**Background**

A supplier of teaching kits sells robotics sets to schools and clubs. It wants a six-legged walking robot that pupils build, program and repair themselves. The supplier packs the kits, and the buyers do the assembly.

**Goals**
- Walk forwards, backwards and sideways, and turn on the spot, with 0.1 kg on top.
- Clear 25 mm under the body.
- Turn a range sensor at least 75° to each side.
- Walk for 20 minutes on a charge.
- Take commands over USB or Bluetooth.
- Stop all motion with one switch, and allow the cells to be changed without tools.

**Constraints**
- Volume is 500 kits a year, with bought and made parts at no more than 150 euros a kit.
- Standing, it fits 400 by 350 mm of floor and is at most 200 mm high. It weighs at most 1.2 kg with cells.
- The sensor is the common ultrasonic board: 45 by 20 mm, with two 16 mm cans 12 mm high, 26 to 27 mm apart, and four pins.
- Power comes from the AA rechargeable cells that schools already own (IEC 60086, up to 14.5 by 50.5 mm).
- Handling is rough: a landing at three times its weight, a hand leaning on top with 100 N, a 20 N knock on the sensor's face. It should survive these, and pupils must be able to replace anything that breaks.
- Use is indoors, dry, on classroom floors and tables.
- Pupils assemble it with hand tools. One small soldering job is acceptable.
- The maker is a small sheet-cutting shop. It has no money for moulds, and little bench time for each part.

# The design

**What one leg must carry**

I aim for 1.08 kg, so 1.18 kg with the payload: 11.6 N. Walking on alternating tripods, one side stands on a single middle leg. With the corner toes 97 mm and the middle toe 144 mm from the centre line, that leg takes 11.6 × 97 / 241 = 4.7 N. A landing at three times the weight makes it 14 N.

**Legs and their motors**

1. *Three joints in each leg.* Two joints, swing and lift, would save six motors. But a middle leg's toe could not then move along its own arm at floor height, and sideways walking needs that. So there are 18 leg joints and one for the head.

2. *One motor for all 19 joints: the 9 g size of hobby servo, with metal gears.* It stalls at 0.16 N m on 6 V. I let it work at 0.06 N m, half its stall torque at 4.8 V. A landing asks 0.21 N m, which may strip nylon teeth. Metal gears weigh some 4 g more a servo, 76 g in all, which the mass limit allows. The 40 g class is stronger, but 19 × 40 = 760 g leaves too little of 1.2 kg for cells and structure. One cheap type also serves the cost aim and gives pupils one spare to keep.

3. *Walk with the toes tucked in.* With upright feet the toe is 32 mm outside the thigh axis. At the brief's limit of 1.3 kg loaded, that asks 12.8 × 0.4 × 32 = 0.16 N m, which is stall. I put the middle toes 41 mm from the hip axis, 15 mm outside the thigh axis and 15 mm inside the knee. Each servo then carries 4.7 × 15 = 0.07 N m. At the ends of a 20 mm stride the lever is 16 mm, so 0.075 N m, before the leg's own weight takes a little off. The hip servo lifts nothing. A toe scrubbing at a friction of 0.5 asks 4.7 × 0.5 × 42 = 0.1 N m of it, briefly.

4. *Hold every leg joint on both sides.* A leg hung on the servo's output alone would load a small plastic bush with the whole tilting moment. Instead the horn drives one cheek of a fork, and an M3 screw opposite it is the second pivot. Ball bearings would mean 18 a kit. The hip's pivot sees most: 4.7 × 41 / 34.5 = 5.6 N, or 0.4 MPa. A screw in a drilled hole bears that, though wear is to be tested, and the cost aim settles it.

5. *Put the hips between two frames.* Each hip servo hangs shaft down, with its horn screwed to the lower frame. A screw from the upper frame runs in the hip's top plate. The body's weight passes through that screw's lock nut and a nylon thrust washer into the top plate, past the servo. The stack of servo, 1 mm of clearance, plate, nut and washers sets the frames 42 mm apart, which also houses the controller.

6. *Two servos end to end in one thigh.* Their shafts are outermost, 49 mm apart. That leaves 16 mm between the cases for the inner flanges, two spacers and one M3x35 screw, which clamps the whole thigh. The forks are 39.4 mm wide inside: 31 mm of servo and horn, 0.2 mm of stand-off, a 5 mm plate, 0.8 mm of end play and a 2.4 mm nut.

**Nineteen shapes from one sheet**

7. *Laser-cut 5 mm acrylic for every plate.* A kit has 79 plates of 19 shapes, some 39,500 a year. Moulds for 19 shapes are ruled out, and printing that many would take too much machine time. One sheet thickness means one stock and one setting. The sheet comes 4.6 to 5.4 mm thick, so slots are 5.5 mm wide.

8. *Tabs and T-slots in place of glue or threads.* Tabs locate the plates, and an M3 screw pulls on a nut dropped into a slot. A broken plate can then be changed with a screwdriver and a small spanner. Clearance holes are cut at 3.6 mm. Only pivot and locating holes (3.1 mm) and pilots for tapping screws (1.8 and 1.6 mm) are drilled afterwards.

**Head, power and wiring**

9. *The sensor pans on a servo at the front.* The servo's mount is bolted to the upper frame. The head sits on the horn with no second bearing, because it carries only the sensor.

10. *Five AA cells.* Four give 4.8 V, at which the stall torque falls to 0.12 N m and leaves little reserve. Six give 7.2 V nominal, above the servo's 6 V. Five give 6 V and 2 Ah. The holder lies on a tray under the body, held by a hook-and-loop strap and connected by a keyed plug. All servos stalled draw 19 × 0.65 = 12.4 A, so the inlet and leads are sized for that peak. A resettable fuse on the holder's wall holds 6 A.

11. *One controller board between the frames.* It has 32 servo channels, a USB socket and a plug-in Bluetooth module. Its slide switch sits on an ear at the frames' rear edge and is to cut every drive. The knee's lead loops under the thigh and runs through the hip into the body. No route should exceed 250 mm of the 260 mm lead.

**Making**
- Plates: laser-cut acrylic, then drilled where a screw runs, locates or taps.
- Controller: FR4 board, etched and soldered.
- Bought: servos with horns, sensor, radio, battery holder, toe caps, screws, nuts, plugs and ties.

**Assembly**
1. Screw the hip horns and side walls to the lower frame. Add the controller, then the tray on its posts.
2. Build each leg from the thigh outwards. Close the hip box round the upper servo and the foot round the lower one. Tighten the thigh's long screw last, when both forks swing freely.
3. Set the legs on their horns, fit the centre screws from below and plug in the leads.
4. Lower the upper frame, with its pivot screws and the head's servo, onto walls and hips.
5. Solder the sensor's lead, fit the head, plug it in and screw on the deck.
6. Slide in the battery, strap it and plug it in.

To service the controller, take off battery, tray and deck, pull the plugs and free the battery leads from their terminals. Its screws are then reached from below, and it slides out at the rear with the legs and the upper frame left on.

**Check against the brief**
- *Forwards, backwards, turning:* the joints allow it; gaits to be tested.
- *Sideways:* possible, but a 20 mm stride puts the middle toe 25 mm outside the thigh axis and asks about 0.12 N m. Sideways strides must be shorter, and are to be tested.
- *0.1 kg payload:* missed by my own working limit, 0.075 against 0.06 N m, though well under stall. Without the payload, and with the leg's own weight taken off, it is still some 0.062 N m. Servo heating is to be tested. Before release the robot must walk higher, on steeper thighs and with its toes drawn in, until no thigh or knee servo carries over 0.06 N m with the payload. Height, stride and toe positions are to be worked out, and the narrower footing tried for tipping. The model does not yet have this stance.
- *Ground clearance:* met, 32 mm under the strap against 25 mm.
- *Sensor turn:* met, 90° each way against 75°.
- *20 minutes:* 2 Ah / 5 A = 24 minutes; the current is an estimate, to be tested.
- *USB and Bluetooth:* both planned, though the program draws only the holes for the USB socket; to be tested.
- *One switch:* it is to cut every drive through a MOSFET, which isn't in the model yet. The servos have no brakes, so the robot may sink onto its tray when switched off; to be tested.
- *Cells without tools:* met, strap and plug open by hand.
- *Size standing:* met, about 345 by 300 mm and 169 mm high, against 400 by 350 and 200 mm.
- *Mass:* 1.08 kg estimated; to be weighed.
- *Sensor and cells:* met. The face takes cans 25.7 to 27.3 mm apart. The holder's bays, 14.6 by 54 mm, take the largest cells.
- *Landing:* missed until drop tests show otherwise. 14 N × 15 mm = 0.21 N m exceeds stall and drives the gears backwards. In the wide stance the lever is up to 38 mm, which makes some 0.5 N m. A link that yields before the gears must be worked out. Nylon teeth may strip at that, so all 19 servos have metal ones, but what these and the nylon horns bear is not known. Before release the servos must be drop-tested with their horns in both the wide and the walking stance. The plates are to be tested too. The servos' price and current are to be worked out.
- *Hand on top:* the legs fold and the robot sits on its tray. The deck sees 100 × 64 / 4 over a 54 by 5 mm section, 7 MPa, or up to 25 at a hole in thin sheet, against some 70 for acrylic. Folding drives the gears backwards, so it needs that yielding link too. The rest of the path is to be tested.
- *Knock on the face:* to be tested. The servo's output and its single flange screw are the weak points. A knock can pull 20 × 32.5 / 2.1 = 310 N on the screw, so the front flange must be held down too.
- *Repair and assembly:* met with hand tools and four solder joints at the sensor, once the battery holder is ordered with its socket soldered on. Work on the head, the controller or the lower frame also takes new cable ties, and a new face needs fresh tape for the sensor.
- *Indoors, dry:* nothing needs sealing; the toes' grip is to be tested.
- *Bench time:* not shown; the 75 holes drilled in a kit's plates, and the 38 drilled out in its horns, are to be timed.
- *Cost:* not costed; every part is to be priced against the 150 euros. One servo type, one sheet and screw pivots serve it.

Other trade-offs: the robot stands with its toes wider than it walks, and cannot lift a tripod from there. It must step in by opposite pairs of legs. That asks 0.069 N m at first, so this stance must narrow too. Fresh cells give 7.2 V unloaded, above the servos' nominal 6 V. This stays open: the servo rail needs a limiter, or the servos a 7.2 V rating.

design.py (build123d, millimetres) builds the pieces and their assembly, and ends with product, the parts list, where each made piece names the folder of its shop programs. Its other words: bodies: what moves as one, the first standing still; joins: how the copies of a body hold; joints: a tree, each at 0 in the pose drawn; flexible: thin and springy; cables: drawn only; order: each copy with the way it comes from, and how far; show: about six seconds of the product at work; yearly: how many are made in a year; spec: the ratings, loads, sizes and flows of such a product; drives: what moves each axis; tools: tool points with their payload; balances: it walks, flies, swims or balances. Part 1 of 2:

FILE: design.py
"""Hexy: a six-legged walking robot of laser-cut acrylic plates and nineteen hobby servos."""
from collections import defaultdict
from math import acos, asin, atan2, cos, degrees, dist, radians, sin

from build123d import *


# ---------------------------------------------------------------- sheet and joints
T, SHEET_TOL = 5, 0.4  # cast acrylic, for every plate; it comes 4.6 to 5.4 thick
PLAY = 0.3  # between cut faces, and round a bought part
SLOT = T + SHEET_TOL + 0.1  # takes the thickest sheet
END_PLAY = 0.8  # along the pivots of thigh and knee
LEAD_IN, PIVOT_LEAD_IN = 0.5, 0.3  # on the tips of tabs, and in the mouths of pivot holes
SCREW_HOLE = 3.6  # clears M3, and is wide enough for the laser
PIVOT_HOLE = 3.1  # drilled; an M3 screw runs in it, or is located by it
PILOT_HOLE = 1.8  # drilled for a 2.2 tapping screw
FLANGE_PILOT = 1.6  # drilled for the 2 mm tapping screw of a servo's flange
NUT_AF, NUT_H, LOCK_NUT_H, WASHER_H = 5.5, 2.4, 4, 0.5  # M3: ISO 4032, ISO 10511, ISO 7089
NUT_SEAT = 3.4  # from a plate's edge to the nut in its T-slot
T_SLOT_DEPTH = 8  # the screw's tip stays off the floor in the thinnest sheet

# ---------------------------------------------------------------- 9 g servo (SG90 / HXT900 size), from its base and shaft
SERVO_L, SERVO_W, SERVO_BOX_H = 22.5, 12, 22.5
SERVO_END = 6  # shaft to the nearer end
SERVO_MID = SERVO_L / 2 - SERVO_END
FLANGE_Z, FLANGE_T, FLANGE_L, FLANGE_PITCH, FLANGE_HOLE = 16, 2.5, 32.2, 28, 2.2
TOWER_Z, SHAFT_Z = 26.5, 20
SPLINE_D, SPLINE_ROOT, SPLINE_TEETH = 4.8, 4.4, 21
SERVO_H = 31  # to the horn's face
HORN_T, HORN_HOLE, HORN_HUB, HORN_RECESS = 1.5, 13, 7, 0.5
HORN_UNDER = SERVO_H - HORN_T
LEAD_Z, CORE_D = 2.5, 1.2
CASE_SCREWS, CASE_SEAMS = (18.6, 8.4), (4.5, 15.5)  # the pitches of the four screws in its base, and the joints of its two covers
STALL, RATED = 0.16, 0.06  # N m: stalled at 6 V, and what it may work at, an estimate: half its stall torque at 4.8 V
SERVO_VOLTS, STALL_AMPS = 6, 0.65
CENTRE_HOLE = 6  # lets a driver reach the horn's screw

# ---------------------------------------------------------------- leg: x outward, y toward the pivot side, z up
COXA, FEMUR, TIBIA = 26, 49, 51
STAND_OFF = 0.2  # of the thigh's back plate from the servos' bases, so that its screw's whole pull goes to their flanges
FORK = SERVO_H + STAND_OFF + T + END_PLAY + NUT_H  # between the cheeks of hip and foot
BASE_Y = SERVO_H - FORK / 2  # bases of the thigh's servos
BACK_Y = BASE_Y + STAND_OFF  # the inner face of the back plate
FRAME_Y = BASE_Y - FLANGE_Z - FLANGE_T  # the face of the thigh frame that their flanges lie on

CHEEK_H, CHEEK_BACK = 35, 12
ARM_R = 4.5  # round ends of the arms that carry a horn
HIP_TOP_Z, HIP_TOP_W, HIP_FLOOR_W = 12.5, 17, 20
HIP_SERVO_Z = 9  # its base, below the nuts of the top plate
HIP_FLOOR_Z = HIP_SERVO_Z - FLANGE_Z - FLANGE_T - T / 2
HIP_TAB_W = 3.5
HIP_TAB_X = (HIP_TOP_W - HIP_TAB_W) / 2
HIP_WINDOW_D, HIP_WINDOW_Z, HIP_THROAT = 12, 1.5, 10.5
HIP_NOSE_R, HIP_EYE, HIP_EYE_X = 4, (24, 9, 3), 4  # the pivot cheek's nose and its oval window

THIGH_H, THIGH_END, THIGH_CORNER = 23, 10, 3
SPACER_H, SPACER_GRIP = 18, 10
SPACER_X = FEMUR / 2 - (SERVO_L - SERVO_END) - PLAY - T / 2  # from the thigh's middle
BACK_H, BACK_END_R, BACK_EYE, BACK_EYE_X = 17, 4.5, (11, 7, 2.8), 13

FOOT_TOP, FOOT_TAB, FOOT_SCREW, LINK_R = 15, 4, 23, 5
FOOT_FORK_X, FOOT_SHOULDER, TOE_W = 13, 33, 8
CAP_WALL, CAP_EDGE = 1.25, 3
TOE_X = TIBIA - CAP_WALL - TOE_W / 2  # centre of the toe's round end

# ---------------------------------------------------------------- body: heights from the thigh axes
HIP_Z = 88  # thigh axes above the floor
CORNER_HIP, SIDE_HIP = (66, 76), (103, 0)
UPPER_Z = HIP_TOP_Z + T / 2 + LOCK_NUT_H + 2 * WASHER_H  # underside of the upper frame, which rests on the hips
LOWER_Z = HIP_SERVO_Z - SERVO_H  # top of the lower frame
WALL_H = UPPER_Z - LOWER_Z
ROOT_END, ROOT_SIDE = (0, 42), (51, 22)  # where the edges of neighbouring arms meet
ROOT_END_R, ROOT_SIDE_R, TIP_R, LUG_R = 50, 8, 4, 10
CORNER_WINDOW = [(64, 73.5), (49.5, 34), (25, 51)]
SIDE_WINDOW = [(100, 0), (58, 14.5), (58, -14.5)]
SPARE_HOLES = [(20, 44), (49, 28)]
WALL_X, WALL_L, WALL_SCREW, WALL_TAB, WALL_TAB_Y, WALL_EYE = 41, 54, 21, 8, 9, (36, 25, 10)
DECK, DECK_WINGS, DECK_SCREW_X, BOLT_PITCH = (75, 58), (110, 29), 51, 10.5
DECK_HOLES = [(-26, -25), (4, -25), (26, -25)]
TRAY, TRAY_RIM, TRAY_SPINE, TRAY_RIB = (74, 98, 32), 9, 22, 24
POST_Y, POST_W, POST_H, POST_TAB, POST_X = 42.5, 11, 21, 4, 7.5  # one each side of the tray's long screws
TRAY_Z = LOWER_Z - T - POST_H  # top of the tray

# ---------------------------------------------------------------- head: from its axis and the horn's face
HEAD_Y, MOUNT_BOLT_Y, MOUNT_W, MOUNT_NOSE_W, MOUNT_NOSE, MOUNT_HOOK = 72, 41, 31, 23, 10, 1.5
HEAD_SERVO_Z = UPPER_Z + 2 * T - FLANGE_Z
FACE_Y, FACE_SCREW_X, FACE_TAB = 10, 9.5, 10
BASE_W, BASE_BACK = 34, 8
EYE_PITCH, EYE_Z, EYE_D, EYE_H, BROW_R = 26.5, 17.5, 16, 12, 10.5  # the cans of an HC-SR04, which come 26 to 27 apart
EYE_X = EYE_PITCH / 2
EYE_PLAY = 0.8  # sideways, in each eye: they take pitches from 25.7 to 27.3
CHIN_X, CHIN_R, CHIN_Z = 12, 10, -2.5
CRYSTAL, CRYSTAL_Z = (10, 3.5), 10
SENSOR, SENSOR_RISE, SENSOR_PINS_Y = (45, 20, 1.6), 1, 9.5  # its middle and its pins, above the cans
SENSOR_PINS = ("GND", "ECHO", "TRIG", "+5V")  # from -x to +x, with its pins up and its face toward -y; the same at the controller
PIN_KNEE, LAP = 2, 2  # the pins bend up so far behind their strip; the lead's cores are soldered there, over this length
LAP_Z = PIN_KNEE + CORE_D / 4
MESH_D, MESH_T, MESH_DEPTH = 12.8, 0.7, 2.5
GAUZE_PITCH, GAUZE_WIRE = 1, 0.15
TIE_AT, TIE_W, TIE_T = (6, 4), 2.5, 1  # a cable tie takes the pull of the sensor's lead off its solder

# ---------------------------------------------------------------- controller and battery
BOARD, BOARD_R, BOARD_HOLES, BOARD_LIFT = (56, 76, 1.6), 2, (48, 67), 3
BOARD_EAR = (15, 12)  # at the rear left corner: it brings the switch out to the frames' edge
BOARD_Z = LOWER_Z + BOARD_LIFT + BOARD[2]  # its upper face
PITCH, PIN, PIN_H, HEADER_H, PLUG_H, SOCKET_H = 2.54, 0.64, 6, 2.5, 14, 8.5  # 0.1 inch headers
CONTACT_GRIP = 0.04  # of a header's strip, or a socket's spring contact, on a pin
HEADER_X, HEADER_YS = 22.5, (-21, -7, 7, 21)  # eight groups of four channels
TERMINAL_XS, TERMINAL_Y, TERMINAL_PITCH, TERMINAL_H, WIRE_Z = (-14, 0, 14), -33, 3.5, 9, 3
TERMINAL_WELL, WIRE_WAY = (2.8, 2), 2.4  # across and deep, for the head of each pole's screw; the square way for its wire
TERMINAL_SEAT = TERMINAL_H - TERMINAL_WELL[1]
TERMINAL_THREAD = TERMINAL_SEAT - WIRE_Z - WIRE_WAY / 2
DRIVER_SLOT = (11, 5)  # in the upper frame over each terminal block; the sensor's plug passes it too
RADIO_Y, RADIO, RADIO_LIFT, RADIO_CHIP_H = -11, (16, 37, 1.6), 5, 2  # an HC-06 lies flat in a right-angle socket, wholly over the board
SOCKET_MOUTH = 10  # from its solder pins
RADIO_STACK = BOARD[2] + RADIO_LIFT + RADIO[2] + RADIO_CHIP_H
REST_Y, REST_D, REST_HOLE = 25.5, 8, 3  # its far end is tied down on a rubber foot, through two holes in the board
USB_AT = (-14, 33)  # Mini-B, at the rear edge
PH_Y, PH_PITCH, PH_HEADER, PH_WALL, PH_KEY = -17, 2, (9.9, 4.5, 6), 0.5, 5  # the sensor's keyed plug: JST PH
PH_OFFSET, PH_FLOOR, PH_PIN, PH_PIN_H, PH_PLUG_H = 0.55, 1.5, 0.5, 3.5, 6.8  # its pins stand off the shroud's middle
SWITCH_BODY, SWITCH_KNOB, SWITCH_TRAVEL, SWITCH_INSET = (8.6, 4.4, 4.7), (2, 6, 2), 2, 3.7
SWITCH_AT = ((BOARD[0] - BOARD_EAR[0]) / 2, BOARD[1] / 2 + BOARD_EAR[1] - SWITCH_INSET)
CELL_D, CELL_L, CELL_BAY, CELL_PITCH, CELLS = 14.3, 50.3, 14.6, 15, 5  # AA, IEC 60086
CHARGED_VOLTS = 7.2
HOLDER, HOLDER_WALL = (58, 78, 17), 1.5  # a flat holder for five cells, lying on the tray
CELL_BED = HOLDER_WALL + 0.3
STRAP_W, STRAP_T = 10, 1.5  # hook-and-loop, round holder and tray; with it open the holder slides out sideways
FUSE, FUSE_TAB, FUSE_Y = (25, 14, 1), 5, -20  # a resettable strap fuse on the holder's wall
XT, XT_PITCH, XT_L, XT_NOSE, XT_GRIP = (10.2, 5.2), 5, 12, 5.5, 7  # the battery's keyed plug: XT30
XT_X = XT[0] / 2 - SIDE_WINDOW[1][0]  # it is tied under the lower frame, beside the right arm's window
XT_TIE_X = XT_X + XT[0] / 2 + TIE_W / 2

# ---------------------------------------------------------------- stance: R and L are the robot's own; it faces -y
# hip axis, the leg's heading, and the foot's angle below level
LEGS = {
    "RF": ((-CORNER_HIP[0], -CORNER_HIP[1]), 226, 92),
    "RM": ((-SIDE_HIP[0], 0), 172, 96),
    "RB": ((-CORNER_HIP[0], CORNER_HIP[1]), 125, 97),
    "LF": ((CORNER_HIP[0], -CORNER_HIP[1]), 265, 104),
    "LM": ((SIDE_HIP[0], 0), -30, 82),
    "LB": ((CORNER_HIP[0], CORNER_HIP[1]), 50, 97),
}
PAN = -23
HIP_RANGE, THIGH_RANGE, KNEE_RANGE, PAN_RANGE = 50, 70, 90, 90  # each way from the servo's centre


# ================================================================ shapes that many plates share
def polar(centre, radius, angle):
    return centre[0] + radius * cos(radians(angle)), centre[1] + radius * sin(radians(angle))


def bearing(start, end=None):
    """Direction from start to end, or from the origin to start."""
    start, end = (start, end) if end else ((0, 0), start)
    return degrees(atan2(end[1] - start[1], end[0] - start[0]))


def row(count, pitch):
    return [(k - (count - 1) / 2) * pitch for k in range(count)]


def four(x, y):
    return [(x, y), (-x, y), (-x, -y), (x, -y)]


def corners(sketch, *points):
    """The sketch's vertices nearest to these points."""
    return [sketch.vertices().sort_by_distance((*point, 0))[0] for point in points]


def taper(a, radius_a, b, radius_b):
    """Two circles and what lies between their outer tangents."""
    along, spread = bearing(a, b), degrees(acos((radius_a - radius_b) / dist(a, b)))
    with BuildSketch() as shape:
        with BuildLine():
            near = ThreePointArc(*(polar(a, radius_a, along + turn) for turn in (spread, 180, -spread)))
            far = ThreePointArc(*(polar(b, radius_b, along + turn) for turn in (-spread, 0, spread)))
            Line(near @ 1, far @ 0)
            Line(far @ 1, near @ 0)
        make_face()
    return shape.sketch


def oval(length, width, end_radius):
    """Four tangent arcs, long along x."""
    centre = length / 2 - end_radius
    side_radius = (centre**2 + width**2 / 4 - end_radius**2) / (width - 2 * end_radius)
    x, y = polar((centre, 0), end_radius, bearing((0, width / 2 - side_radius), (centre, 0)))
    with BuildSketch() as shape:
        with BuildLine():
            for s in (1, -1):
                ThreePointArc((s * x, -y), (s * length / 2, 0), (s * x, y))
                ThreePointArc((-x, s * y), (0, s * width / 2), (x, s * y))
        make_face()
    return shape.sketch


def t_slot():
    """Way for an M3 screw and pocket for its nut; the plate's edge is y = 0, the plate lies toward +y."""
    with BuildSketch() as slot:
        Rectangle(SCREW_HOLE, T_SLOT_DEPTH, align=(Align.CENTER, Align.MIN))
        with Locations((0, NUT_SEAT)):
            Rectangle(NUT_AF + PLAY, NUT_H + PLAY, align=(Align.CENTER, Align.MIN))
    return slot.sketch


def tabs(width, length):
    """A strip along y whose two ends are tabs, each with its lead-in."""
    with BuildSketch() as strip:
        Rectangle(width, length)
        chamfer(strip.vertices(), LEAD_IN)
    return strip.sketch


def facing(x, y, angle):
    return Location((x, y, 0), angle)


def servo_window():
    """Takes the case of a 9 g servo whose shaft is at the origin."""
    with BuildSketch() as window:
        with Locations((SERVO_MID, 0)):
            Rectangle(SERVO_L + PLAY, SERVO_W + PLAY)
    return window.sketch


def hip_box_holes():
    """In a hip cheek: the tabs of top and floor plate, and the screw."""
    with BuildSketch() as holes:
        with Locations(*[(s * HIP_TAB_X, z) for s in (1, -1) for z in (HIP_TOP_Z, HIP_FLOOR_Z)]):
            Rectangle(HIP_TAB_W + PLAY, SLOT)
        with Locations((0, HIP_TOP_Z)):
            Circle(SCREW_HOLE / 2)
    return holes.sketch


def foot_holes():
    """In a foot cheek: the foot plate's tab and its screw."""
    with BuildSketch() as holes:
        with Locations((FOOT_TOP + FOOT_TAB / 2, 0)):
            Rectangle(FOOT_TAB + PLAY, SLOT)
        with Locations((FOOT_SCREW, 0)):
            Circle(SCREW_HOLE / 2)
    return holes.sketch


def frame_outline(window_radius):
    """Six open triangular arms, with the slots and screw holes of the side walls."""
    roots = [(0, -ROOT_END[1]), (ROOT_SIDE[0], -ROOT_SIDE[1]), ROOT_SIDE, ROOT_END, (-ROOT_SIDE[0], ROOT_SIDE[1]), (-ROOT_SIDE[0], -ROOT_SIDE[1])]
    hips = [LEGS[leg][0] for leg in ("LF", "LM", "LB", "RB", "RM", "RF")]
    windows = [*zip(*(four(*point) for point in CORNER_WINDOW)), SIDE_WINDOW, [(-x, y) for x, y in SIDE_WINDOW]]
    with BuildSketch() as frame:
        with BuildLine():
            for start, hip, end in zip(roots, hips, roots[1:] + roots[:1]):
                first = polar(hip, TIP_R, bearing(hip, start) + degrees(acos(TIP_R / dist(hip, start))))
                last = polar(hip, TIP_R, bearing(hip, end) - degrees(acos(TIP_R / dist(hip, end))))
                Line(start, first)
                ThreePointArc(first, polar(hip, TIP_R, bearing(hip)), last)
                Line(last, end)
        make_face()
        fillet(corners(frame, roots[0], roots[3]), ROOT_END_R)
        fillet(corners(frame, *four(*ROOT_SIDE)), ROOT_SIDE_R)
        for window in windows:
            with BuildSketch(mode=Mode.SUBTRACT) as opening:
                with BuildLine():
                    Polyline(*window, close=True)
                make_face()
                fillet(corners(opening, window[0]), window_radius)
                fillet(corners(opening, *window[1:]), 2)
        with Locations(*four(WALL_X, WALL_TAB_Y)):
            Rectangle(SLOT, WALL_TAB + PLAY, mode=Mode.SUBTRACT)
        with Locations(*four(WALL_X, WALL_SCREW)):
            Circle(SCREW_HOLE / 2, mode=Mode.SUBTRACT)
    return frame.sketch


# ================================================================ body plates
DECK_SCREWS = [(s * DECK_SCREW_X, k * BOLT_PITCH) for s in (-1, 1) for k in (-1, 0, 1)]
MOUNT_SCREWS = [(k * BOLT_PITCH, -MOUNT_BOLT_Y) for k in (-1, 0, 1)]
BOARD_SCREWS = four(BOARD_HOLES[0] / 2, BOARD_HOLES[1] / 2)
REST_HOLES = [(x, REST_Y) for x in row(2, RADIO[0] + TIE_T)]
TRAY_SCREWS = [(0, -POST_Y), (0, POST_Y)]
HIP_AXES = [hip for hip, _, _ in LEGS.values()]


def make_upper_frame():
    with BuildPart() as frame:
        with BuildSketch():
            add(frame_outline(window_radius=3.5))
            RectangleRounded(64, 50, 16, mode=Mode.SUBTRACT)  # under the deck
            with Locations(*[(x, TERMINAL_Y) for x in TERMINAL_XS]):
                RectangleRounded(*DRIVER_SLOT, 1, mode=Mode.SUBTRACT)
            # the rear takes the head mount as well as the front
            with Locations(*HIP_AXES, *DECK_SCREWS, *MOUNT_SCREWS, *[(x, -y) for x, y in MOUNT_SCREWS]):
                Circle(SCREW_HOLE / 2, mode=Mode.SUBTRACT)
            with Locations(*[point for hole in SPARE_HOLES for point in four(*hole)]):
                Circle(SCREW_HOLE / 2, mode=Mode.SUBTRACT)
        extrude(amount=T)
    return frame.part


def make_lower_frame():
    with BuildPart() as frame:
        with BuildSketch() as outline:
            add(frame_outline(window_radius=7.5))
            for hip in HIP_AXES:  # a lug under each horn, blended into its arm
                add(taper(hip, LUG_R, polar(hip, HORN_HOLE, bearing(hip)), ARM_R))
                fillet(corners(outline, *(polar(hip, LUG_R, bearing(hip) + turn) for turn in (135, -135))), 8)
            with Locations(*HIP_AXES):
                Circle(CENTRE_HOLE / 2, mode=Mode.SUBTRACT)
            RectangleRounded(40, 50, 10, mode=Mode.SUBTRACT)  # under the controller
            with Locations(*four(POST_X, POST_Y)):
                Rectangle(POST_TAB + PLAY, SLOT, mode=Mode.SUBTRACT)
            with Locations(*BOARD_SCREWS, *TRAY_SCREWS, (XT_TIE_X, 0), *four(*SPARE_HOLES[0])):
                Circle(SCREW_HOLE / 2, mode=Mode.SUBTRACT)
        extrude(amount=T)
        with Locations(*[polar(hip, s * HORN_HOLE, bearing(hip)) for hip in HIP_AXES for s in (1, -1)]):
            Hole(PILOT_HOLE / 2)
    return frame.part


def make_side_wall():
    with BuildPart() as wall:
        with BuildSketch():
            Rectangle(WALL_L, WALL_H)
            with GridLocations(2 * WALL_TAB_Y, 0, 2, 1):
                add(tabs(WALL_TAB, WALL_H + 2 * (T - SHEET_TOL)))  # they never lift the deck
            add(oval(*WALL_EYE), mode=Mode.SUBTRACT)  # for the leads
            with Locations(*[facing(x, y, 180 if y > 0 else 0) for x, y in four(WALL_SCREW, WALL_H / 2)]):
                add(t_slot(), mode=Mode.SUBTRACT)
        extrude(amount=T)
    return wall.part


def make_deck():
    with BuildPart() as deck:
        with BuildSketch():
            RectangleRounded(*DECK, 1)
            RectangleRounded(*DECK_WINGS, 2)
            with Locations(*DECK_SCREWS, *DECK_HOLES, *[(-x, -y) for x, y in DECK_HOLES]):
                Circle(SCREW_HOLE / 2, mode=Mode.SUBTRACT)
        extrude(amount=T)
    return deck.part


def make_belly_tray():
    width, length, end_radius = TRAY
    with BuildSketch() as windows:
        add(oval(length - 2 * TRAY_RIM, width - 2 * TRAY_RIM, end_radius - TRAY_RIM), rotation=90)
        Rectangle(TRAY_SPINE, length, mode=Mode.SUBTRACT)
        Rectangle(width, TRAY_RIB, mode=Mode.SUBTRACT)  # under the battery
        fillet(windows.vertices().filter_by(lambda v: abs(v.X) < TRAY_SPINE / 2 + PLAY or abs(v.Y) < TRAY_RIB / 2 + PLAY), 2)
    with BuildPart() as tray:
        with BuildSketch():
            add(oval(length, width, end_radius), rotation=90)
            add(windows.sketch, mode=Mode.SUBTRACT)
            with Locations(*four(POST_X, POST_Y)):
                Rectangle(POST_TAB + PLAY, SLOT, mode=Mode.SUBTRACT)
            with Locations(*TRAY_SCREWS):
                Circle(SCREW_HOLE / 2, mode=Mode.SUBTRACT)
            with GridLocations(width, 0, 2, 1):  # the strap comes down close beside the holder
                RectangleRounded(width - HOLDER[0], STRAP_W + 2, 1, mode=Mode.SUBTRACT)
        extrude(amount=T)
    return tray.part


def make_tray_post():
    with BuildPart() as post:
        with BuildSketch():
            Rectangle(POST_W, POST_H)
            add(tabs(POST_TAB, POST_H + 2 * T))
        extrude(amount=T)
    return post.part


# ================================================================ head plates
def make_head_mount():
    back, nose = T - MOUNT_BOLT_Y, -HEAD_Y - MOUNT_NOSE
    with BuildPart() as mount:
        with BuildSketch() as outline:
            Polygon((-MOUNT_NOSE_W / 2, nose), (MOUNT_NOSE_W / 2, nose), (MOUNT_W / 2, back), (-MOUNT_W / 2, back), align=None)
            fillet(outline.vertices(), 3)
            with Locations(facing(0, -HEAD_Y, 90)):
                add(servo_window(), mode=Mode.SUBTRACT)
            with Locations((0, nose)):  # a fork, whose hooks hold the servo's front corners
                Rectangle(SERVO_W - 2 * MOUNT_HOOK, MOUNT_NOSE, mode=Mode.SUBTRACT)
            with Locations(*MOUNT_SCREWS):
                Circle(SCREW_HOLE / 2, mode=Mode.SUBTRACT)
        extrude(amount=T)
        with Locations((0, SERVO_MID + FLANGE_PITCH / 2 - HEAD_Y)):
            Hole(FLANGE_PILOT / 2)
    return mount.part


def make_head_base():
    with BuildPart() as base:
        with BuildSketch() as outline:
            with Locations((0, -FACE_Y)):
                Rectangle(BASE_W, FACE_Y + BASE_BACK, align=(Align.CENTER, Align.MIN))
                add(tabs(FACE_TAB, 2 * T))
            fillet(outline.vertices().group_by(Axis.Y)[-1], 6)
            with Locations((FACE_SCREW_X, -FACE_Y), (-FACE_SCREW_X, -FACE_Y)):
                add(t_slot(), mode=Mode.SUBTRACT)
            Circle(CENTRE_HOLE / 2, mode=Mode.SUBTRACT)
            with Locations(TIE_AT):
                Circle(SCREW_HOLE / 2, mode=Mode.SUBTRACT)
        extrude(amount=T)
        with GridLocations(2 * HORN_HOLE, 0, 2, 1):
            Hole(PILOT_HOLE / 2)
    return base.part


def make_face_plate():
    with BuildPart() as face:
        with BuildSketch():
            for s in (1, -1):
                add(taper((s * EYE_X, EYE_Z), BROW_R, (s * CHIN_X, CHIN_Z + CHIN_R), CHIN_R))
            with Locations((0, CHIN_Z)):
                Rectangle(2 * CHIN_X, EYE_Z - CHIN_Z, align=(Align.CENTER, Align.MIN))
            with Locations((0, EYE_Z)):
                Rectangle(EYE_PITCH, BROW_R, align=(Align.CENTER, Align.MIN))
                with GridLocations(EYE_PITCH, 0, 2, 1):
                    SlotOverall(EYE_D + EYE_PLAY, EYE_D + PLAY, mode=Mode.SUBTRACT)
            with Locations((0, EYE_Z + BROW_R)):  # clears the solder of the sensor's pins
                RectangleRounded(4 * PITCH + 1, 7, 1, mode=Mode.SUBTRACT)
            with Locations((0, CRYSTAL_Z)):
                SlotOverall(CRYSTAL[0] + 0.6, CRYSTAL[1] + 0.6, mode=Mode.SUBTRACT)
            with Locations((0, T / 2)):
                Rectangle(FACE_TAB + PLAY, SLOT, mode=Mode.SUBTRACT)
                with GridLocations(2 * FACE_SCREW_X, 0, 2, 1):
                    Circle(SCREW_HOLE / 2, mode=Mode.SUBTRACT)
        extrude(amount=T)
    return face.part


# ================================================================ hip plates
def make_hip_horn_cheek():
    gap = HORN_HOLE - ARM_R
    with BuildPart() as cheek:
        with BuildSketch():
            with Locations((-CHEEK_BACK, 0)):
                Rectangle(CHEEK_BACK + COXA, CHEEK_H, align=(Align.MIN, Align.CENTER))
            with Locations((COXA, 0)):
                add(oval(2 * (COXA - HIP_THROAT), 2 * gap, 6), mode=Mode.SUBTRACT)
                with GridLocations(0, 2 * HORN_HOLE, 1, 2):
                    Circle(ARM_R)
            with Locations((0, HIP_WINDOW_Z)):
                Circle(HIP_WINDOW_D / 2, mode=Mode.SUBTRACT)
            add(hip_box_holes(), mode=Mode.SUBTRACT)
        extrude(amount=T)
        with Locations((COXA, HORN_HOLE), (COXA, -HORN_HOLE)):
            Hole(PILOT_HOLE / 2)
    return cheek.part


def make_hip_pivot_cheek():
    top = CHEEK_H / 2
    with BuildPart() as cheek:
        with BuildSketch():
            with BuildLine():
                Polyline((CHEEK_BACK, top), (-CHEEK_BACK, top), (-CHEEK_BACK, -top), (CHEEK_BACK, -top))
                for s in (1, -1):
                    TangentArc((COXA, s * HIP_NOSE_R), (CHEEK_BACK, s * top), tangent=(-1, 0))
                ThreePointArc((COXA, -HIP_NOSE_R), (COXA + HIP_NOSE_R, 0), (COXA, HIP_NOSE_R))
            make_face()
            with Locations((HIP_EYE_X, 0)):
                add(oval(*HIP_EYE), mode=Mode.SUBTRACT)
            add(hip_box_holes(), mode=Mode.SUBTRACT)
            with Locations((0, HIP_FLOOR_Z + (T + FLANGE_T) / 2)):  # takes the servo's flange
                Rectangle(HIP_TOP_W + PLAY, FLANGE_T + 2 * PLAY, mode=Mode.SUBTRACT)
            with Locations((COXA, 0)):
                Circle(SCREW_HOLE / 2, mode=Mode.SUBTRACT)
        extrude(amount=T)
    return cheek.part


def make_hip_top_plate():
    with BuildPart() as plate:
        with BuildSketch():
            Rectangle(HIP_TOP_W, FORK)
            with GridLocations(2 * HIP_TAB_X, 0, 2, 1):
                add(tabs(HIP_TAB_W, FORK + 2 * T))
            with Locations(facing(0, FORK / 2, 180), facing(0, -FORK / 2, 0)):
                add(t_slot(), mode=Mode.SUBTRACT)
        extrude(amount=T)
        with Locations((0, 0, T)):
            CounterSinkHole(PIVOT_HOLE / 2, PIVOT_HOLE / 2 + PIVOT_LEAD_IN, counter_sink_angle=90)
    return plate.part


def make_hip_floor_plate():
    with BuildPart() as plate:
        with BuildSketch():
            Rectangle(HIP_FLOOR_W, FORK)
            with GridLocations(2 * HIP_TAB_X, 0, 2, 1):
                add(tabs(HIP_TAB_W, FORK + 2 * T))
            add(servo_window(), rotation=90, mode=Mode.SUBTRACT)
        extrude(amount=T)
        with Locations((0, SERVO_MID - FLANGE_PITCH / 2)):
            Hole(FLANGE_PILOT / 2)
    return plate.part


# ================================================================ thigh plates, drawn about the thigh's middle
# The spacers' prongs have play all round, and only their square shoulders bear. The long screw, in drilled holes, centres the back
# plate on the frame, and the pivot screws of hip and foot clock it: its nut goes on last, when both forks swing freely. Drawn to
# 150 N it holds the plate against turning up to 0.36 N m; walking asks 0.1 N m, and a landing at 3 g 0.21 N m.
def make_thigh_frame():
    prong = (SPACER_H + PLAY - SERVO_W) / 2
    with BuildPart() as frame:
        with BuildSketch():
            RectangleRounded(FEMUR + 2 * THIGH_END, THIGH_H, THIGH_CORNER)
            with Locations(facing(-FEMUR / 2, 0, 0), facing(FEMUR / 2, 0, 180)):
                add(servo_window(), mode=Mode.SUBTRACT)
            with Locations(*four(SPACER_X + prong / 2, (SERVO_W + prong) / 2)):  # for the spacers' prongs
                Rectangle(SLOT + prong, prong, mode=Mode.SUBTRACT)
        extrude(amount=T)
        Hole(PIVOT_HOLE / 2)
    return frame.part


def make_thigh_spacer():
    """An H: one notch presses a servo's flange on the frame, the other takes the back plate. x is the leg's y."""
    start, end = FRAME_Y - T, BACK_Y + T
    with BuildPart() as spacer:
        with BuildSketch() as outline:
            with Locations((start, 0)):
                Rectangle(end - start, SPACER_H, align=(Align.MIN, Align.CENTER))
                Rectangle(T + FLANGE_T, SERVO_W + PLAY, align=(Align.MIN, Align.CENTER), mode=Mode.SUBTRACT)
            with Locations((BACK_Y, 0)):
                Rectangle(T, SPACER_GRIP + PLAY, align=(Align.MIN, Align.CENTER), mode=Mode.SUBTRACT)
            ends = outline.vertices().group_by(Axis.X)
            chamfer(ends[0] + ends[-1], LEAD_IN)
        extrude(amount=T)
    return spacer.part


def make_thigh_back_plate():
    with BuildPart() as plate:
        with BuildSketch():
            add(oval(FEMUR + 2 * BACK_END_R, BACK_H, BACK_END_R))
            with GridLocations(2 * BACK_EYE_X, 0, 2, 1):
                add(oval(*BACK_EYE), mode=Mode.SUBTRACT)
            with Locations(*four(SPACER_X, (SPACER_GRIP + T) / 2)):
                Rectangle(SLOT, T, mode=Mode.SUBTRACT)
        extrude(amount=T)
        Hole(PIVOT_HOLE / 2)
        with Locations((FEMUR / 2, 0, T), (-FEMUR / 2, 0, T)):
            CounterSinkHole(PIVOT_HOLE / 2, PIVOT_HOLE / 2 + PIVOT_LEAD_IN, counter_sink_angle=90)
    return plate.part


# ================================================================ foot plates, drawn from the knee axis
def make_foot_horn_cheek():
    with BuildPart() as cheek:
        with BuildSketch() as outline:
            for end, radius in (((0, HORN_HOLE), ARM_R), ((0, -HORN_HOLE), ARM_R), ((FOOT_SCREW, 0), LINK_R)):
                add(taper(end, radius, (FOOT_FORK_X, 0), LINK_R))
            fillet(corners(outline, (FOOT_TOP, LINK_R), (FOOT_TOP, -LINK_R)), 18)
            fillet(corners(outline, (FOOT_FORK_X - LINK_R, 0)), 3)
            add(foot_holes(), mode=Mode.SUBTRACT)
        extrude(amount=T)
        with GridLocations(0, 2 * HORN_HOLE, 1, 2):
            Hole(PILOT_HOLE / 2)
    return cheek.part


def make_foot_pivot_cheek():
    with BuildPart() as cheek:
        with BuildSketch():
            with Locations((FOOT_SCREW / 2, 0)):
                SlotCenterToCenter(FOOT_SCREW, 2 * LINK_R)
            add(foot_holes(), mode=Mode.SUBTRACT)
            Circle(SCREW_HOLE / 2, mode=Mode.SUBTRACT)
        extrude(amount=T)
    return cheek.part


def make_foot_plate():
    edge, heel = FORK / 2, FOOT_SCREW + LINK_R
    with BuildPart() as plate:
        with BuildSketch():
            with BuildLine():
                Polyline((FOOT_TOP, 0), (FOOT_TOP, edge), (heel, edge))
                TangentArc((heel, edge), (FOOT_SHOULDER, TOE_W / 2), tangent=(0, -1))
                Line((FOOT_SHOULDER, TOE_W / 2), (TOE_X, TOE_W / 2))
                CenterArc((TOE_X, 0), TOE_W / 2, 0, 90)
                mirror(about=Plane.XZ)
            make_face()
            with Locations((FOOT_TOP + FOOT_TAB / 2, 0)):
                add(tabs(FOOT_TAB, FORK + 2 * T))
            with Locations(facing(FOOT_SCREW, edge, 180), facing(FOOT_SCREW, -edge, 0)):
                add(t_slot(), mode=Mode.SUBTRACT)
        extrude(amount=T)
    return plate.part


def make_board():
    with BuildPart() as board:
        with BuildSketch() as outline:
            Rectangle(*BOARD[:2])
            with Locations((BOARD[0] / 2, BOARD[1] / 2)):
                Rectangle(*BOARD_EAR, align=(Align.MAX, Align.MIN))
            fillet(outline.vertices(), BOARD_R)
            with Locations(*BOARD_SCREWS):
                Circle(3.2 / 2, mode=Mode.SUBTRACT)
            with Locations(*REST_HOLES):
                Circle(REST_HOLE / 2, mode=Mode.SUBTRACT)
            with Locations(SWITCH_AT), GridLocations(8.2, 0, 2, 1):  # for the lugs of the switch
                Circle(1.5 / 2, mode=Mode.SUBTRACT)
            with Locations(USB_AT), GridLocations(4.4, 0, 2, 1):  # for the pegs of the USB socket
                Circle(1 / 2, mode=Mode.SUBTRACT)
        extrude(amount=BOARD[2])
    return board.part


# ================================================================ bought parts
ON_FLOOR = (Align.CENTER, Align.CENTER, Align.MIN)
HANGING = (Align.CENTER, Align.CENTER, Align.MAX)


def make_toe_cap():
    """A vinyl cap as it sits, stretched over the toe."""
    def toe(radius):
        with BuildSketch() as outline:
            with Locations((TOE_X, 0)):
                Circle(radius)
                Rectangle(TOE_X - FOOT_SHOULDER, 2 * radius, align=(Align.MAX, Align.CENTER))
        return outline.sketch

    with BuildPart() as cap:
        extrude(toe(TOE_W / 2 + CAP_WALL), amount=T / 2 + CAP_WALL, both=True)
        fillet(cap.edges().filter_by(lambda e: abs(e.center().Z) > T / 2 and e.center().X > FOOT_SHOULDER + 1), CAP_EDGE)
        extrude(toe(TOE_W / 2), amount=T / 2, both=True, mode=Mode.SUBTRACT)
    return cap.part


def spline():
    step = 180 / SPLINE_TEETH
    with BuildSketch() as teeth:
        Polygon(*[polar((0, 0), (SPLINE_ROOT if k % 2 else SPLINE_D) / 2, k * step) for k in range(2 * SPLINE_TEETH)], align=None)
    return teeth.sketch


def make_servo():
    with BuildPart() as case:
        with BuildSketch():
            with Locations((SERVO_MID, 0)):
                RectangleRounded(SERVO_L, SERVO_W, 0.8)
        extrude(amount=SERVO_BOX_H)
        with Locations(Location((SERVO_L - SERVO_END, 0, SERVO_BOX_H), (0, 30, 0))):  # the roof falls toward the motor's end
            Box(10, SERVO_W, 3.4, mode=Mode.SUBTRACT)
        with BuildSketch(*[Plane.XY.offset(z) for z in CASE_SEAMS]):
            with Locations((SERVO_MID, 0)):
                Rectangle(SERVO_L, SERVO_W)
                RectangleRounded(SERVO_L - 0.4, SERVO_W - 0.4, 0.6, mode=Mode.SUBTRACT)
        extrude(amount=0.3, mode=Mode.SUBTRACT)
        with BuildSketch():  # the sunk heads of the case's screws
            with Locations((SERVO_MID, 0)), GridLocations(*CASE_SCREWS, 2, 2):
                Circle(1.3)
                Circle(1, mode=Mode.SUBTRACT)
        extrude(amount=0.8, mode=Mode.SUBTRACT)
        with BuildSketch(Plane.XY.offset(FLANGE_Z)):
            with Locations((SERVO_MID, 0)):
                Rectangle(FLANGE_L, SERVO_W)
                with GridLocations(FLANGE_PITCH, 0, 2, 1):
                    Circle(FLANGE_HOLE / 2, mode=Mode.SUBTRACT)
                with GridLocations(FLANGE_L, 0, 2, 1):
                    Rectangle(FLANGE_L - FLANGE_PITCH, 1.2, mode=Mode.SUBTRACT)
        extrude(amount=FLANGE_T)
        with BuildSketch(Plane.XY.offset(SERVO_BOX_H)):  # over the output gear and the last idler
            Circle(SERVO_W / 2 - 0.1)
            with Locations((SERVO_END, 0)):
                Circle(2.75)
        extrude(amount=TOWER_Z - SERVO_BOX_H)
        with Locations((0, 0, SHAFT_Z)):
            Cylinder(SPLINE_D / 2 + 0.03, TOWER_Z - SHAFT_Z, align=ON_FLOOR, mode=Mode.SUBTRACT)
        with Locations((-SERVO_END, 0, LEAD_Z)):  # the lead leaves here
            Box(2, 3 * CORE_D + 0.4, CORE_D + 0.4, mode=Mode.SUBTRACT)
    return case.part


def make_servo_output():
    with BuildPart() as shaft:
        with Locations((0, 0, SHAFT_Z)):
            Cylinder(SPLINE_D / 2, TOWER_Z - SHAFT_Z, align=ON_FLOOR)
        extrude(spline().moved(Pos(Z=TOWER_Z)), amount=HORN_UNDER - TOWER_Z)
        with Locations((0, 0, HORN_UNDER)):
            Cylinder(1, 5.5, align=HANGING, mode=Mode.SUBTRACT)  # M2
    return shaft.part


def make_horn():
    hub_z = TOWER_Z + 0.3
    with BuildPart() as horn:
        with BuildSketch(Plane.XY.offset(HORN_UNDER)):
            for s in (1, -1):
                add(taper((0, 0), HORN_HUB / 2, (s * HORN_HOLE, 0), 2.1))
            with GridLocations(2 * HORN_HOLE, 0, 2, 1):  # the outer holes are drilled out for the screws
                Circle(2.3 / 2, mode=Mode.SUBTRACT)
            with Locations(*[(s * x, 0) for s in (1, -1) for x in (6, 8, 10)]):
                Circle(0.5, mode=Mode.SUBTRACT)
        extrude(amount=HORN_T)
        with BuildSketch(Plane.XY.offset(hub_z)):
            Circle(HORN_HUB / 2)
            add(spline(), mode=Mode.SUBTRACT)
        extrude(amount=HORN_UNDER - hub_z)
        with Locations((0, 0, SERVO_H)):
            CounterBoreHole(1.1, 2.3, HORN_RECESS, HORN_T)
    return horn.part


def pan_screw(d, length, head_d, head_h, point):
    """Pan head with a cross recess; the head bears on z = 0."""
    with BuildPart() as screw:
        with BuildSketch(Plane.XZ):
            with BuildLine():
                Polyline((head_d * 0.28, head_h), (0, head_h), (0, -length), (d / 2 - min(point, d * 0.4), -length),
                         (d / 2, point - length), (d / 2, 0), (head_d / 2, 0), (head_d / 2, head_h * 0.45))
                TangentArc((head_d / 2, head_h * 0.45), (head_d * 0.28, head_h), tangent=(0, 1))
            make_face()
        revolve(axis=Axis.Z)
        with BuildSketch(Plane.XY.offset(head_h)):
            Rectangle(head_d * 0.5, d * 0.22)
            Rectangle(d * 0.22, head_d * 0.5)
        extrude(amount=-head_h * 0.6, mode=Mode.SUBTRACT)
    return screw.part


def make_screw(length):
    return pan_screw(3, length, 5.6, 2.4, 0.35)


def make_horn_screw():
    return pan_screw(2, 5, 4, 1.6, 0.25)


def make_flange_screw():
    return pan_screw(2, 8, 3.8, 1.6, 1.6)


def make_tapping_screw():
    return pan_screw(2.2, 6, 4.2, 1.8, 1.75)


def make_nut():
    with BuildPart() as nut:
        with BuildSketch():
            RegularPolygon(NUT_AF / 2, 6, major_radius=False)
            Circle(1.5, mode=Mode.SUBTRACT)
        extrude(amount=NUT_H)
    return nut.part


def make_lock_nut():
    with BuildPart() as nut:
        add(make_nut())
        with Locations((0, 0, NUT_H)):
            Cone(2.6, 2.2, LOCK_NUT_H - NUT_H, align=ON_FLOOR)
        Hole(1.5)
    return nut.part


def make_washer():
    with BuildPart() as washer:
        Cylinder(3.5, WASHER_H, align=ON_FLOOR)
        Hole(1.6)
    return washer.part


def make_board_spacer():
    with BuildPart() as spacer:
        Cylinder(3, BOARD_LIFT, align=ON_FLOOR)
        Hole(1.6)
    return spacer.part


def make_sensor_board():
    """HC-SR04; its front is z = 0, the cans' centres lie on the x axis."""
    with BuildPart() as board:
        with Locations((0, SENSOR_RISE)):
            Box(*SENSOR, align=HANGING)
            with GridLocations(SENSOR[0] - 4, SENSOR[1] - 4, 2, 2):
                Hole(1)
        with Locations((0, 0, -SENSOR[2])), GridLocations(14, 0, 3, 1):  # chips
            Box(4, 9, 1.5, align=HANGING)
    return board.part


def band(width, height, thickness):
    """The section of a tie or strap, drawn tight round a rectangle."""
    with BuildSketch() as loop:
        RectangleRounded(width + 2 * thickness, height + 2 * thickness, thickness)
        Rectangle(width, height, mode=Mode.SUBTRACT)
    return loop.sketch


def cable_tie(width, height):
    with BuildPart() as tie:
        with BuildSketch(Plane.YZ):
            add(band(width, height, TIE_T))
        extrude(amount=TIE_W / 2, both=True)
        with Locations((0, 0, height / 2)):
            Box(4.5, 4.5, 3.5, align=ON_FLOOR)
    return tie.part


TIE_FRONT, TIE_BACK = TIE_AT[1] + TIE_W / 2, BASE_BACK + CORE_D


def make_cable_tie():
    """Round the rear edge of the head base and the lead that lies on it."""
    return cable_tie(TIE_BACK - TIE_FRONT, T)


def make_plug_tie():
    """Round the lower frame and the battery's plug."""
    return cable_tie(XT[0], T + XT[1])


def make_radio_tie():
    """Round the radio, its rest and the controller."""
    return cable_tie(RADIO[0], RADIO_STACK)


def make_radio_rest():
    """A self-adhesive rubber foot; its sticky face is z = 0."""
    with BuildPart() as foot:
        with BuildSketch():
            Circle(REST_D / 2)
        extrude(amount=-RADIO_LIFT, taper=7.5)
    return foot.part


def make_transducer():
    with BuildPart() as can:
        Cylinder(EYE_D / 2, EYE_H, align=ON_FLOOR)
        fillet(can.edges().sort_by(Axis.Z)[-1], 0.6)
        with Locations((0, 0, EYE_H)):
            Cylinder(MESH_D / 2, MESH_DEPTH, align=HANGING, mode=Mode.SUBTRACT)
    return can.part


def make_transducer_mesh():
    with BuildPart() as mesh:
        Cylinder(MESH_D / 2, MESH_T, align=ON_FLOOR)
    return mesh.part


def make_transducer_cone():
    """The dished resonator in the middle of each can."""
    with BuildPart() as cone:
        with BuildSketch(Plane.XZ):
            Polygon((0, 0), (1.5, 0), (3.5, 1), (3.5, 1.2), (1, 0.4), (0, 0.6), align=None)
        revolve(axis=Axis.Z)
    return cone.part


def make_transducer_gauze():
    with BuildSketch() as wires:
        for turn in (0, 90):
            with Locations(*[Rot(Z=turn) * Pos(X=x) for x in row(int(MESH_D / GAUZE_PITCH), GAUZE_PITCH)]):
                Rectangle(GAUZE_WIRE, MESH_D)
        Circle(MESH_D / 2, mode=Mode.INTERSECT)
    with BuildPart() as gauze:
        with BuildSketch():
            Circle(MESH_D / 2)
            Circle(MESH_D / 2 - 2 * GAUZE_WIRE, mode=Mode.SUBTRACT)
            add(wires.sketch)
        extrude(amount=GAUZE_WIRE)
    return gauze.part


def make_solder_joint():
    with BuildPart() as joint:
        Cone(1, 0.4, 1.5, align=ON_FLOOR)
    return joint.part


def make_crystal():
    with BuildPart() as crystal:
        with BuildSketch():
            SlotOverall(*CRYSTAL)
        extrude(amount=3.5)
    return crystal.part


def make_sensor_pin_strip():
    with BuildPart() as strip:
        with BuildSketch():
            with GridLocations(PITCH, 0, 4, 1):  # notched, to be snapped off between any two pins
                Rectangle(PITCH - 0.4, PITCH)
            Rectangle(4 * PITCH, PITCH - 0.8)
        extrude(amount=-HEADER_H)
    return strip.part


def make_sensor_pin():
    """Bent up behind the strip, whose back is z = 0."""
    with BuildPart() as pin:
        Box(PIN, PIN, PIN_KNEE, align=HANGING)
        with Locations((0, 0, -PIN_KNEE)):
            Box(PIN, 9, PIN, align=(Align.CENTER, Align.MIN, Align.MIN))
    return pin.part


def make_lead_end():
    """A core's tinned end with its solder, lapped on the back of a pin's knee; it is drawn about that pin."""
    pin = make_sensor_pin()
    with BuildPart() as end:
        with BuildSketch(Plane.XZ):
            with Locations((0, -LAP_Z)):
                Circle(CORE_D / 2)
        extrude(amount=LAP, both=True)
        add(pin, mode=Mode.SUBTRACT)
    return end.part


def make_servo_header():
    """The plastic strip of four channels; each pin is a piece of its own."""
    with BuildPart() as strip:
        Box(3 * PITCH, 4 * PITCH, HEADER_H, align=ON_FLOOR)
        with GridLocations(PITCH, PITCH, 3, 4):
            Box(PIN - CONTACT_GRIP, PIN - CONTACT_GRIP, HEADER_H, align=ON_FLOOR, mode=Mode.SUBTRACT)
    return strip.part


def make_header_pin():
    with BuildPart() as pin:
        Box(PIN, PIN, HEADER_H + PIN_H, align=ON_FLOOR)
    return pin.part


def make_servo_plug():
    """Three spring contacts, open toward -z; the wires enter from above."""
    with BuildPart() as housing:
        Box(3 * PITCH, PITCH - 0.1, PLUG_H, align=ON_FLOOR)
        with GridLocations(PITCH, 0, 3, 1):
            Box(PIN - CONTACT_GRIP, PIN - CONTACT_GRIP, PIN_H + 0.5, align=ON_FLOOR, mode=Mode.SUBTRACT)
        with Locations((0, 0, PLUG_H)), GridLocations(PITCH, 0, 3, 1):
            Box(1.7, 1.7, 2, align=HANGING, mode=Mode.SUBTRACT)
    return housing.part


def ph_section(play):
    """The room in a PH shroud, about its pins, with the gap in one wall that keys the plug."""
    with BuildSketch() as room:
        with Locations((0, PH_OFFSET)):
            Rectangle(PH_HEADER[0] - 2 * PH_WALL - play, PH_HEADER[1] - 2 * PH_WALL - play)
            Rectangle(PH_KEY - play, PH_HEADER[1] / 2, align=(Align.CENTER, Align.MAX))
    return room.sketch

def make_sensor_header():
    with BuildPart() as header:
        with Locations((0, PH_OFFSET)):
            Box(*PH_HEADER, align=ON_FLOOR)
        with BuildSketch(Plane.XY.offset(PH_FLOOR)):
            add(ph_section(0))
        extrude(amount=PH_HEADER[2], mode=Mode.SUBTRACT)
        with GridLocations(PH_PITCH, 0, 4, 1):
            Box(PH_PIN, PH_PIN, PH_FLOOR + PH_PIN_H, align=ON_FLOOR)
    return header.part


def make_sensor_plug():
    with BuildPart() as plug:
        extrude(ph_section(0.2), amount=PH_PLUG_H)
        with GridLocations(PH_PITCH, 0, 4, 1):
            Box(PH_PIN - CONTACT_GRIP, PH_PIN - CONTACT_GRIP, PH_PIN_H + 0.5, align=ON_FLOOR, mode=Mode.SUBTRACT)
        with Locations((0, 0, PH_PLUG_H)), GridLocations(PH_PITCH, 0, 4, 1):
            Box(1.5, 1.5, 2, align=HANGING, mode=Mode.SUBTRACT)
    return plug.part


BEHIND = (Align.CENTER, Align.MAX, Align.CENTER)


def make_radio_socket():
    """It lies on the board, open toward +y; its solder pins are on the x axis."""
    with BuildPart() as socket:
        with Locations((0, SOCKET_MOUTH, PITCH / 2)):
            Box(4 * PITCH, SOCKET_H, PITCH, align=BEHIND)
            with GridLocations(PITCH, 0, 4, 1):
                Box(PIN, SOCKET_MOUTH, PIN, align=BEHIND)
                Box(PIN - CONTACT_GRIP, PIN_H + 0.5, PIN - CONTACT_GRIP, align=BEHIND, mode=Mode.SUBTRACT)
        with GridLocations(PITCH, 0, 4, 1):
            Box(PIN, PIN, (PITCH + PIN) / 2, align=ON_FLOOR)
    return socket.part


def make_radio_module():
    """HC-06 with the bent pins that it is sold with, from the socket's mouth. Turned over, it would have to lie in the board."""
    with BuildPart() as module:
        with Locations((0, 0, RADIO_LIFT)):
            Box(*RADIO, align=(Align.CENTER, Align.MIN, Align.MIN))
        with Locations((0, 8, RADIO_LIFT + RADIO[2])):
            Box(13, 27, RADIO_CHIP_H, align=(Align.CENTER, Align.MIN, Align.MIN))
        with Locations((0, PITCH / 2, RADIO_LIFT)):
            Box(4 * PITCH, PITCH, HEADER_H, align=HANGING)
            with GridLocations(PITCH, 0, 4, 1):
                Box(PIN, PIN, RADIO_LIFT - (PITCH - PIN) / 2, align=HANGING)
        with Locations((0, PITCH / 2, PITCH / 2)), GridLocations(PITCH, 0, 4, 1):
            Box(PIN, PIN_H + PITCH / 2, PIN, align=BEHIND)
    return module.part


def xt_section(wall):
    """An XT30's outline, less a wall; the two cut corners key it."""
    with BuildSketch() as outline:
        Rectangle(XT[0] - 2 * wall, XT[1] - 2 * wall)
        chamfer(outline.vertices().group_by(Axis.X)[0], 1)
    return outline.sketch


def make_battery_plug():
    """The half with pins, on the leads to the controller; it is open toward +z."""
    with BuildPart() as plug:
        extrude(xt_section(0), amount=-XT_L)
        extrude(xt_section(0.6), amount=-XT_NOSE - PLAY, mode=Mode.SUBTRACT)
        with Locations((0, 0, -1)), GridLocations(XT_PITCH, 0, 2, 1):
            Cylinder(1, XT_NOSE, align=HANGING)
        with Locations((0, 0, -XT_L)), GridLocations(XT_PITCH, 0, 2, 1):
            Cylinder(1.3, 2, align=ON_FLOOR, mode=Mode.SUBTRACT)
    return plug.part


def make_battery_socket():
    """The half with sunk contacts, on the leads from the cells."""
    with BuildPart() as socket:
        extrude(xt_section(0), amount=XT_GRIP)
        extrude(xt_section(0.7), amount=-XT_NOSE)
        with GridLocations(XT_PITCH, 0, 2, 1):
            Cylinder(1 - CONTACT_GRIP / 2, XT_NOSE, align=HANGING, mode=Mode.SUBTRACT)
        with Locations((0, 0, XT_GRIP)), GridLocations(XT_PITCH, 0, 2, 1):
            Cylinder(1.3, 2, align=HANGING, mode=Mode.SUBTRACT)
    return socket.part


def make_terminal():
    with BuildPart() as block:
        with BuildSketch(Plane.YZ):
            Polygon((-4.5, 0), (3.1, 0), (3.1, TERMINAL_H - 2), (2, TERMINAL_H), (-2, TERMINAL_H), (-4.5, TERMINAL_H - 3), align=None)
        extrude(amount=TERMINAL_PITCH, both=True)
        with Locations((0, 0, TERMINAL_H)), GridLocations(TERMINAL_PITCH, 0, 2, 1):
            CounterBoreHole(1, TERMINAL_WELL[0] / 2, TERMINAL_WELL[1], TERMINAL_H - WIRE_Z)
        with Locations((0, -1.5, WIRE_Z)), GridLocations(TERMINAL_PITCH, 0, 2, 1):
            Box(WIRE_WAY, 6, WIRE_WAY, mode=Mode.SUBTRACT)
    return block.part


def make_terminal_screw():
    """M2, with a slotted head, whose underside is z = 0."""
    with BuildPart() as screw:
        Cylinder(TERMINAL_WELL[0] / 2 - 0.1, 1.4, align=ON_FLOOR)
        Cylinder(1, TERMINAL_THREAD, align=HANGING)
        with Locations((0, 0, 1.4)):
            Box(0.5, TERMINAL_WELL[0], 0.7, align=HANGING, mode=Mode.SUBTRACT)
    return screw.part


def make_switch():
    with BuildPart() as case:
        Box(*SWITCH_BODY, align=ON_FLOOR)
        with Locations((0, 0, SWITCH_BODY[2] / 2)):
            Box(SWITCH_KNOB[0] + SWITCH_TRAVEL, *SWITCH_KNOB[1:], align=(Align.CENTER, Align.MIN, Align.CENTER), mode=Mode.SUBTRACT)
    return case.part


def make_switch_slider():
    with BuildPart() as knob:
        Box(*SWITCH_KNOB, align=(Align.CENTER, Align.MIN, Align.CENTER))
    return knob.part


def make_cell():
    with BuildPart() as cell:
        Cylinder(CELL_D / 2, CELL_L - 1.2, align=ON_FLOOR)
        chamfer(cell.edges().filter_by(GeomType.CIRCLE), 0.4)
        Cylinder(2.55, CELL_L, align=ON_FLOOR)
    return cell.part


CELL_PLACES = [Location((0, y, CELL_BED + CELL_D / 2), (0, 90 * (-1) ** k, 0)) for k, y in enumerate(row(CELLS, CELL_PITCH))]
CELL_ROOM = HOLDER[0] - 2 * HOLDER_WALL
CELL_START = CELL_ROOM / 2 - 0.7 - CELL_L  # the minus end, on its leaf


def contact_leaf():
    """A bowed strip from the holder's wall, z = 0, to a cell's minus end, as that presses it."""
    bow = CELL_ROOM / 2 + CELL_START
    with BuildPart() as leaf:
        with BuildSketch(Plane.XZ):
            with BuildLine():
                outer = ThreePointArc((-6, 0), (0, bow), (6, 0))
                inner = ThreePointArc((-5.6, 0), (0, bow - 0.4), (5.6, 0))
                Line(outer @ 0, inner @ 0)
                Line(outer @ 1, inner @ 1)
            make_face()
        extrude(amount=3, both=True)
    return leaf.part


def make_battery_holder():
    leaf = contact_leaf()
    with BuildPart() as holder:
        Box(*HOLDER, align=ON_FLOOR)
        with Locations((0, 0, HOLDER_WALL)):
            Box(CELL_ROOM, HOLDER[1] - 2 * HOLDER_WALL, HOLDER[2], align=ON_FLOOR, mode=Mode.SUBTRACT)
        with Locations((0, 0, HOLDER_WALL)), GridLocations(24, 0, 2, 1):  # clips that reach past the cells' middle
            Box(8, HOLDER[1], CELL_BAY / 2 + 3.3, align=ON_FLOOR)
        with Locations(*[Pos(Z=(CELL_BAY - CELL_D) / 2) * place for place in CELL_PLACES]):
            Cylinder(CELL_BAY / 2, CELL_ROOM - 4, mode=Mode.SUBTRACT)
        with Locations(*CELL_PLACES):  # a leaf and a button for each cell; coil springs would not bear the current
            with Locations((0, 0, -CELL_ROOM / 2)):
                add(leaf)
            with Locations((0, 0, CELL_START + CELL_L)):
                Cylinder(3, 0.7, align=ON_FLOOR)
    return holder.part


def make_battery_fuse():
    """Between the last cell and the red lead."""
    with BuildPart() as fuse:
        Box(*FUSE, align=ON_FLOOR)
        with Locations((0, (FUSE[1] - FUSE_TAB) / 2)):
            Box(FUSE[0] + 2 * FUSE_TAB, FUSE_TAB, 0.3, align=ON_FLOOR)
    return fuse.part


def make_battery_strap():
    """From the tray's top; its ends lap under the tray."""
    with BuildPart() as strap:
        with BuildSketch(Plane.XZ):
            with Locations((0, (HOLDER[2] - T) / 2)):
                add(band(HOLDER[0], HOLDER[2] + T, STRAP_T))
            with Locations((0, -T - STRAP_T)):
                Rectangle(36, STRAP_T, align=(Align.CENTER, Align.MAX))
        extrude(amount=STRAP_W / 2, both=True)
    return strap.part


# ================================================================ where every copy stands, and in which order it goes in
places, bodies = defaultdict(list), defaultdict(list)
joints, drives, joins, cables, channel_pins = [], [], [], [], {}
X, Y, Z = Vector(1, 0, 0), Vector(0, 1, 0), Vector(0, 0, 1)
BODY = Pos(0, 0, HIP_Z)
UPSIDE_DOWN = Rot(180, 0, 0)


def fit(piece, body, place):
    """Sets one copy of a piece on a body, and gives its name."""
    places[piece].append(place)
    bodies[body].append(f"{piece}-{len(places[piece])}")
    return bodies[body][-1]


def spot(frame, *point):
    return (frame * Pos(*point)).position


def heading(frame, direction):
    return spot(frame, *direction) - frame.position


def listed(vector):
    return [round(v, 4) for v in vector]


def put(copies, frame=None, direction=Z, travel=40):
    step = {"put": [copies] if isinstance(copies, str) else list(copies)}
    return step | {"from": listed(heading(frame, direction)), "travel": travel} if frame else step


def seat(frame, point, out, corner=None):
    """A screw's place: its head looks along out, and its nut's corners point along corner."""
    return frame * Plane(point, corner, out).location


def side(y):
    """Stands a plate on edge along a leg, from y to y + T."""
    return Pos(0, y + T, 0) * Rot(90, 0, 0)


def bolt(body, at, screw, grip, nut="Nut M3"):
    """A screw through plates, and its nut."""
    return [put(fit(screw, body, at), at, Z, grip + 10), put(fit(nut, body, at * Pos(Z=-grip) * UPSIDE_DOWN), at, -Z, 10)]


def t_joint(body, at):
    """A nut dropped into a T-slot, then its screw, tightened to 0.1 N m."""
    nut = fit("Nut M3", body, at * Pos(Z=-T - NUT_SEAT - NUT_H))
    return [put(nut, at, X, 8), put(fit("Screw M3x12", body, at), at, Z, 17)]


def horn_on(body, output):
    """A horn, screwed to the plate before it."""
    horn = fit("Horn", body, output)
    screws = [fit("Tapping screw", body, output * Pos(s * HORN_HOLE, 0, HORN_UNDER) * UPSIDE_DOWN) for s in (1, -1)]
    return [put(horn, output, -Z, 10), put(screws, output, -Z, 10)]


def centre_screw(body, output):
    return put(fit("Horn screw", body, output * Pos(Z=SERVO_H - HORN_RECESS)), output, Z, 15)


def flange_screw(body, case, end):
    """A servo's own mounting screw, through its flange and the whole thickness of the plate that this lies on."""
    at = case * Pos(SERVO_MID + end * FLANGE_PITCH / 2, 0, FLANGE_Z)
    at *= Pos(Z=FLANGE_T) if end > 0 else UPSIDE_DOWN
    return put(fit("Flange screw", body, at), at, Z, 25)


def plug_in(piece, at, *mates, direction=Z):
    plug = fit(piece, "body", at)
    joins.extend([plug, mate, "press"] for mate in mates)  # it holds by its spring contacts
    return put(plug, at, direction, 40)


def servo(joint, case_body, case, output_body, output):
    pair = [fit("Servo", case_body, case), fit("Servo output", output_body, output)]
    drives.append({"joint": joint, "by": pair, "rated": RATED, "peak": STALL, "speed": 500, "brake": False})  # 60 degrees in 0.12 s
    return pair


def hinge(name, on, moves, frame, axis, reach, angle):
    joints.append({"name": name, "type": "hinge", "on": on, "moves": moves, "at": listed(frame.position),
                   "axis": listed(heading(frame, axis)), "range": [round(-reach - angle, 2), round(reach - angle, 2)]})


def thigh_angle(foot_angle):
    """The thigh's slope that sets the toe on the floor."""
    drop = (TIBIA - CAP_EDGE) * sin(radians(foot_angle)) + (T / 2 + CAP_WALL - CAP_EDGE) * abs(cos(radians(foot_angle))) + CAP_EDGE
    return degrees(asin((HIP_Z - drop) / FEMUR))


def leg_angles(leg):
    """Hip, thigh and knee as they stand, each from its servo's centre."""
    axis, direction, foot_angle = LEGS[leg]
    slope = thigh_angle(foot_angle)
    return (direction - bearing(axis) + 180) % 360 - 180, slope, foot_angle - slope


def leg_frames(leg):
    axis, direction, _ = LEGS[leg]
    _, slope, bend = leg_angles(leg)
    hip = BODY * Pos(*axis) * Rot(Z=direction)
    thigh = hip * Pos(X=COXA) * Rot(Y=slope)
    return hip, thigh, thigh * Pos(X=FEMUR) * Rot(Y=bend)
